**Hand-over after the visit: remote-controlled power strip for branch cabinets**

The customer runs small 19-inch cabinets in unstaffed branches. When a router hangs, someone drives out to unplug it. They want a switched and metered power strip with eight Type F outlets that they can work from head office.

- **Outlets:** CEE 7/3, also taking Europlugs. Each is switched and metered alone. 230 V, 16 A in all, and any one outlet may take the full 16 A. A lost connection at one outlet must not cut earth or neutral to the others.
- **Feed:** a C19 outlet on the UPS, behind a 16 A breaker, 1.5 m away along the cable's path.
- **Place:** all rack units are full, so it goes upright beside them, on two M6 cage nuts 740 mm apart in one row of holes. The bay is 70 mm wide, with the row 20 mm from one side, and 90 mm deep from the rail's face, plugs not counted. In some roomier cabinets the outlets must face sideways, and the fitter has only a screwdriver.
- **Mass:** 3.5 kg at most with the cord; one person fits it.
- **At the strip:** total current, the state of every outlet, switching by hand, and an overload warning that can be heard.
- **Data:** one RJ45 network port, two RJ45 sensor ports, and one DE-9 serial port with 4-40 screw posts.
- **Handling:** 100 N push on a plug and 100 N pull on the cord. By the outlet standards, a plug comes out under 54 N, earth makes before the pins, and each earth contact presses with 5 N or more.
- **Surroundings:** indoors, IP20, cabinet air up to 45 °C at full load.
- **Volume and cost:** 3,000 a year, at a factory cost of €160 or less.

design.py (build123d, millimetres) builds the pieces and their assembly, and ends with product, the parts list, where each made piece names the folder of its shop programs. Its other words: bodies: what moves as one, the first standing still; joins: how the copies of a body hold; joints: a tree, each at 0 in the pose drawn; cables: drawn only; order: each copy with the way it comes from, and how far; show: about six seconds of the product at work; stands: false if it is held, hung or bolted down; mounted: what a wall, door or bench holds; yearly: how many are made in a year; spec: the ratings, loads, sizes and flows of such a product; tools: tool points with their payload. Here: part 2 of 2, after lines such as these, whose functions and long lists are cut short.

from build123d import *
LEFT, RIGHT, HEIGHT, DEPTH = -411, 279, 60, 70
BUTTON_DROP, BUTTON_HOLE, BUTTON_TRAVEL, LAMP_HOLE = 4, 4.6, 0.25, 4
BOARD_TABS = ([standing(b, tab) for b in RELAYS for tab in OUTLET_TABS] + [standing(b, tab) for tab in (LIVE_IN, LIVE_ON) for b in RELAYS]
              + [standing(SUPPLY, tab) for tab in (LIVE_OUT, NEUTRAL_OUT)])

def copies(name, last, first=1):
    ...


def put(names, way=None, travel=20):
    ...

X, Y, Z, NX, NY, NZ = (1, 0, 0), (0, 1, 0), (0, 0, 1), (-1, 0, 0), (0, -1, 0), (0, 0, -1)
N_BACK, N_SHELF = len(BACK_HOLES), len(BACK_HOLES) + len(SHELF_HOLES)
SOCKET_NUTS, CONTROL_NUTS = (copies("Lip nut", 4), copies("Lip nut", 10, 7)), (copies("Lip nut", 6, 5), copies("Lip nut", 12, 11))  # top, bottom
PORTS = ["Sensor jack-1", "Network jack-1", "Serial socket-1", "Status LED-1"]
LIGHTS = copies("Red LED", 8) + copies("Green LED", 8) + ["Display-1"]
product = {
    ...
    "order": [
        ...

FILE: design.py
        {"group": "controller", "steps": [
            put(["Controller board-1"]), put(PORTS + ["Serial insert-1"], NZ), *[put([f"Switch-{i}", f"Button-{i}"], NZ) for i in (1, 2)]]},
        {"group": "display", "steps": [put(["Display board-1"]), put(LIGHTS + ["LED digits-1"], NY)]},

        {"group": "controls", "steps": [
            put(["Control panel-1"]), put(copies("Weld bush", 4) + ["Earth tab-2"], Y), put(copies("Standoff", N_SHELF, N_BACK + 1), Z),
            put(CONTROL_NUTS[0], NZ, 5), put(CONTROL_NUTS[1], Z, 5),
            put(["Window pane-1"], Y), put(["@controller"], Y, 60), put(copies("Board screw", N_SHELF, N_BACK + 1), NZ),
            put(copies("Jack post", 2), NY), put(["@display"], Y), put(copies("Board screw", N_SHELF + 4, N_SHELF + 1), Y), put(["Push-on terminal-10"], Y)]},
        put(["@sockets"], NY, 70),
        put(copies("Cable clip", 2), NY, 80), put(copies("Board screw", N_BACK, 5), NY, 80), put(copies("Push-on terminal", 23, 22), NY, 80),
        *[put([f"{name}-{i}"], NY, 80) for i in (1, 2, 3) for name in ("Toothed washer", "Earth lug", "Earth nut")],
        put(["@controls"], NY, 70),
        put(copies("Case screw", 6), Z), put(copies("Case screw", 12, 7), NZ),
        put(["Bracket-1"], X, 40), put(["Bracket-2"], NX, 40),
        put(copies("Toothed washer", 5, 4), X), put(copies("Toothed washer", 7, 6), NX),
        put(copies("Bracket screw", 2), X), put(copies("Bracket screw", 4, 3), NX),
    ],
    "show": [{"light": True, "seconds": 1}] + [{"move": {name: to}, "seconds": 0.8} for name in ("select", "select", "ok") for to in (BUTTON_TRAVEL, 0)],
    "stands": False,
    "mounted": copies("Bracket", 2),  # unscrewed, each can be turned by quarters and screwed on again
    "spec": {
        "size": [762, None, HEIGHT], "grams": 2900, "volts": 230, "ip": 20,  # the mass includes the cord
        "watts": 7,  # its own consumption with all relays on; 3680 W pass through to the outlets
        "amps": {"Pin contact-1": 16, "Board tab-10": 16},
        "live": {c: 230 for c in copies("Pin contact", 16) + copies("Board tab", len(BOARD_TABS))},
        "mates": [["Network jack-1", "RJ45 jack"], ["Sensor jack-1", "RJ45 jack"], ["Socket cup-1", "CEE 7/3"], ["Serial socket-1", "DE-9"]],
        "swap": {"pull": NY, "grip": "Body-1", "tools": True},
        "loads": [{"on": "Socket cup-4", "newtons": 54, "way": NY}, {"on": "Socket cup-5", "newtons": 100, "way": Y},
                  {"on": "Cable gland-1", "newtons": 100, "way": X}],
    },
}
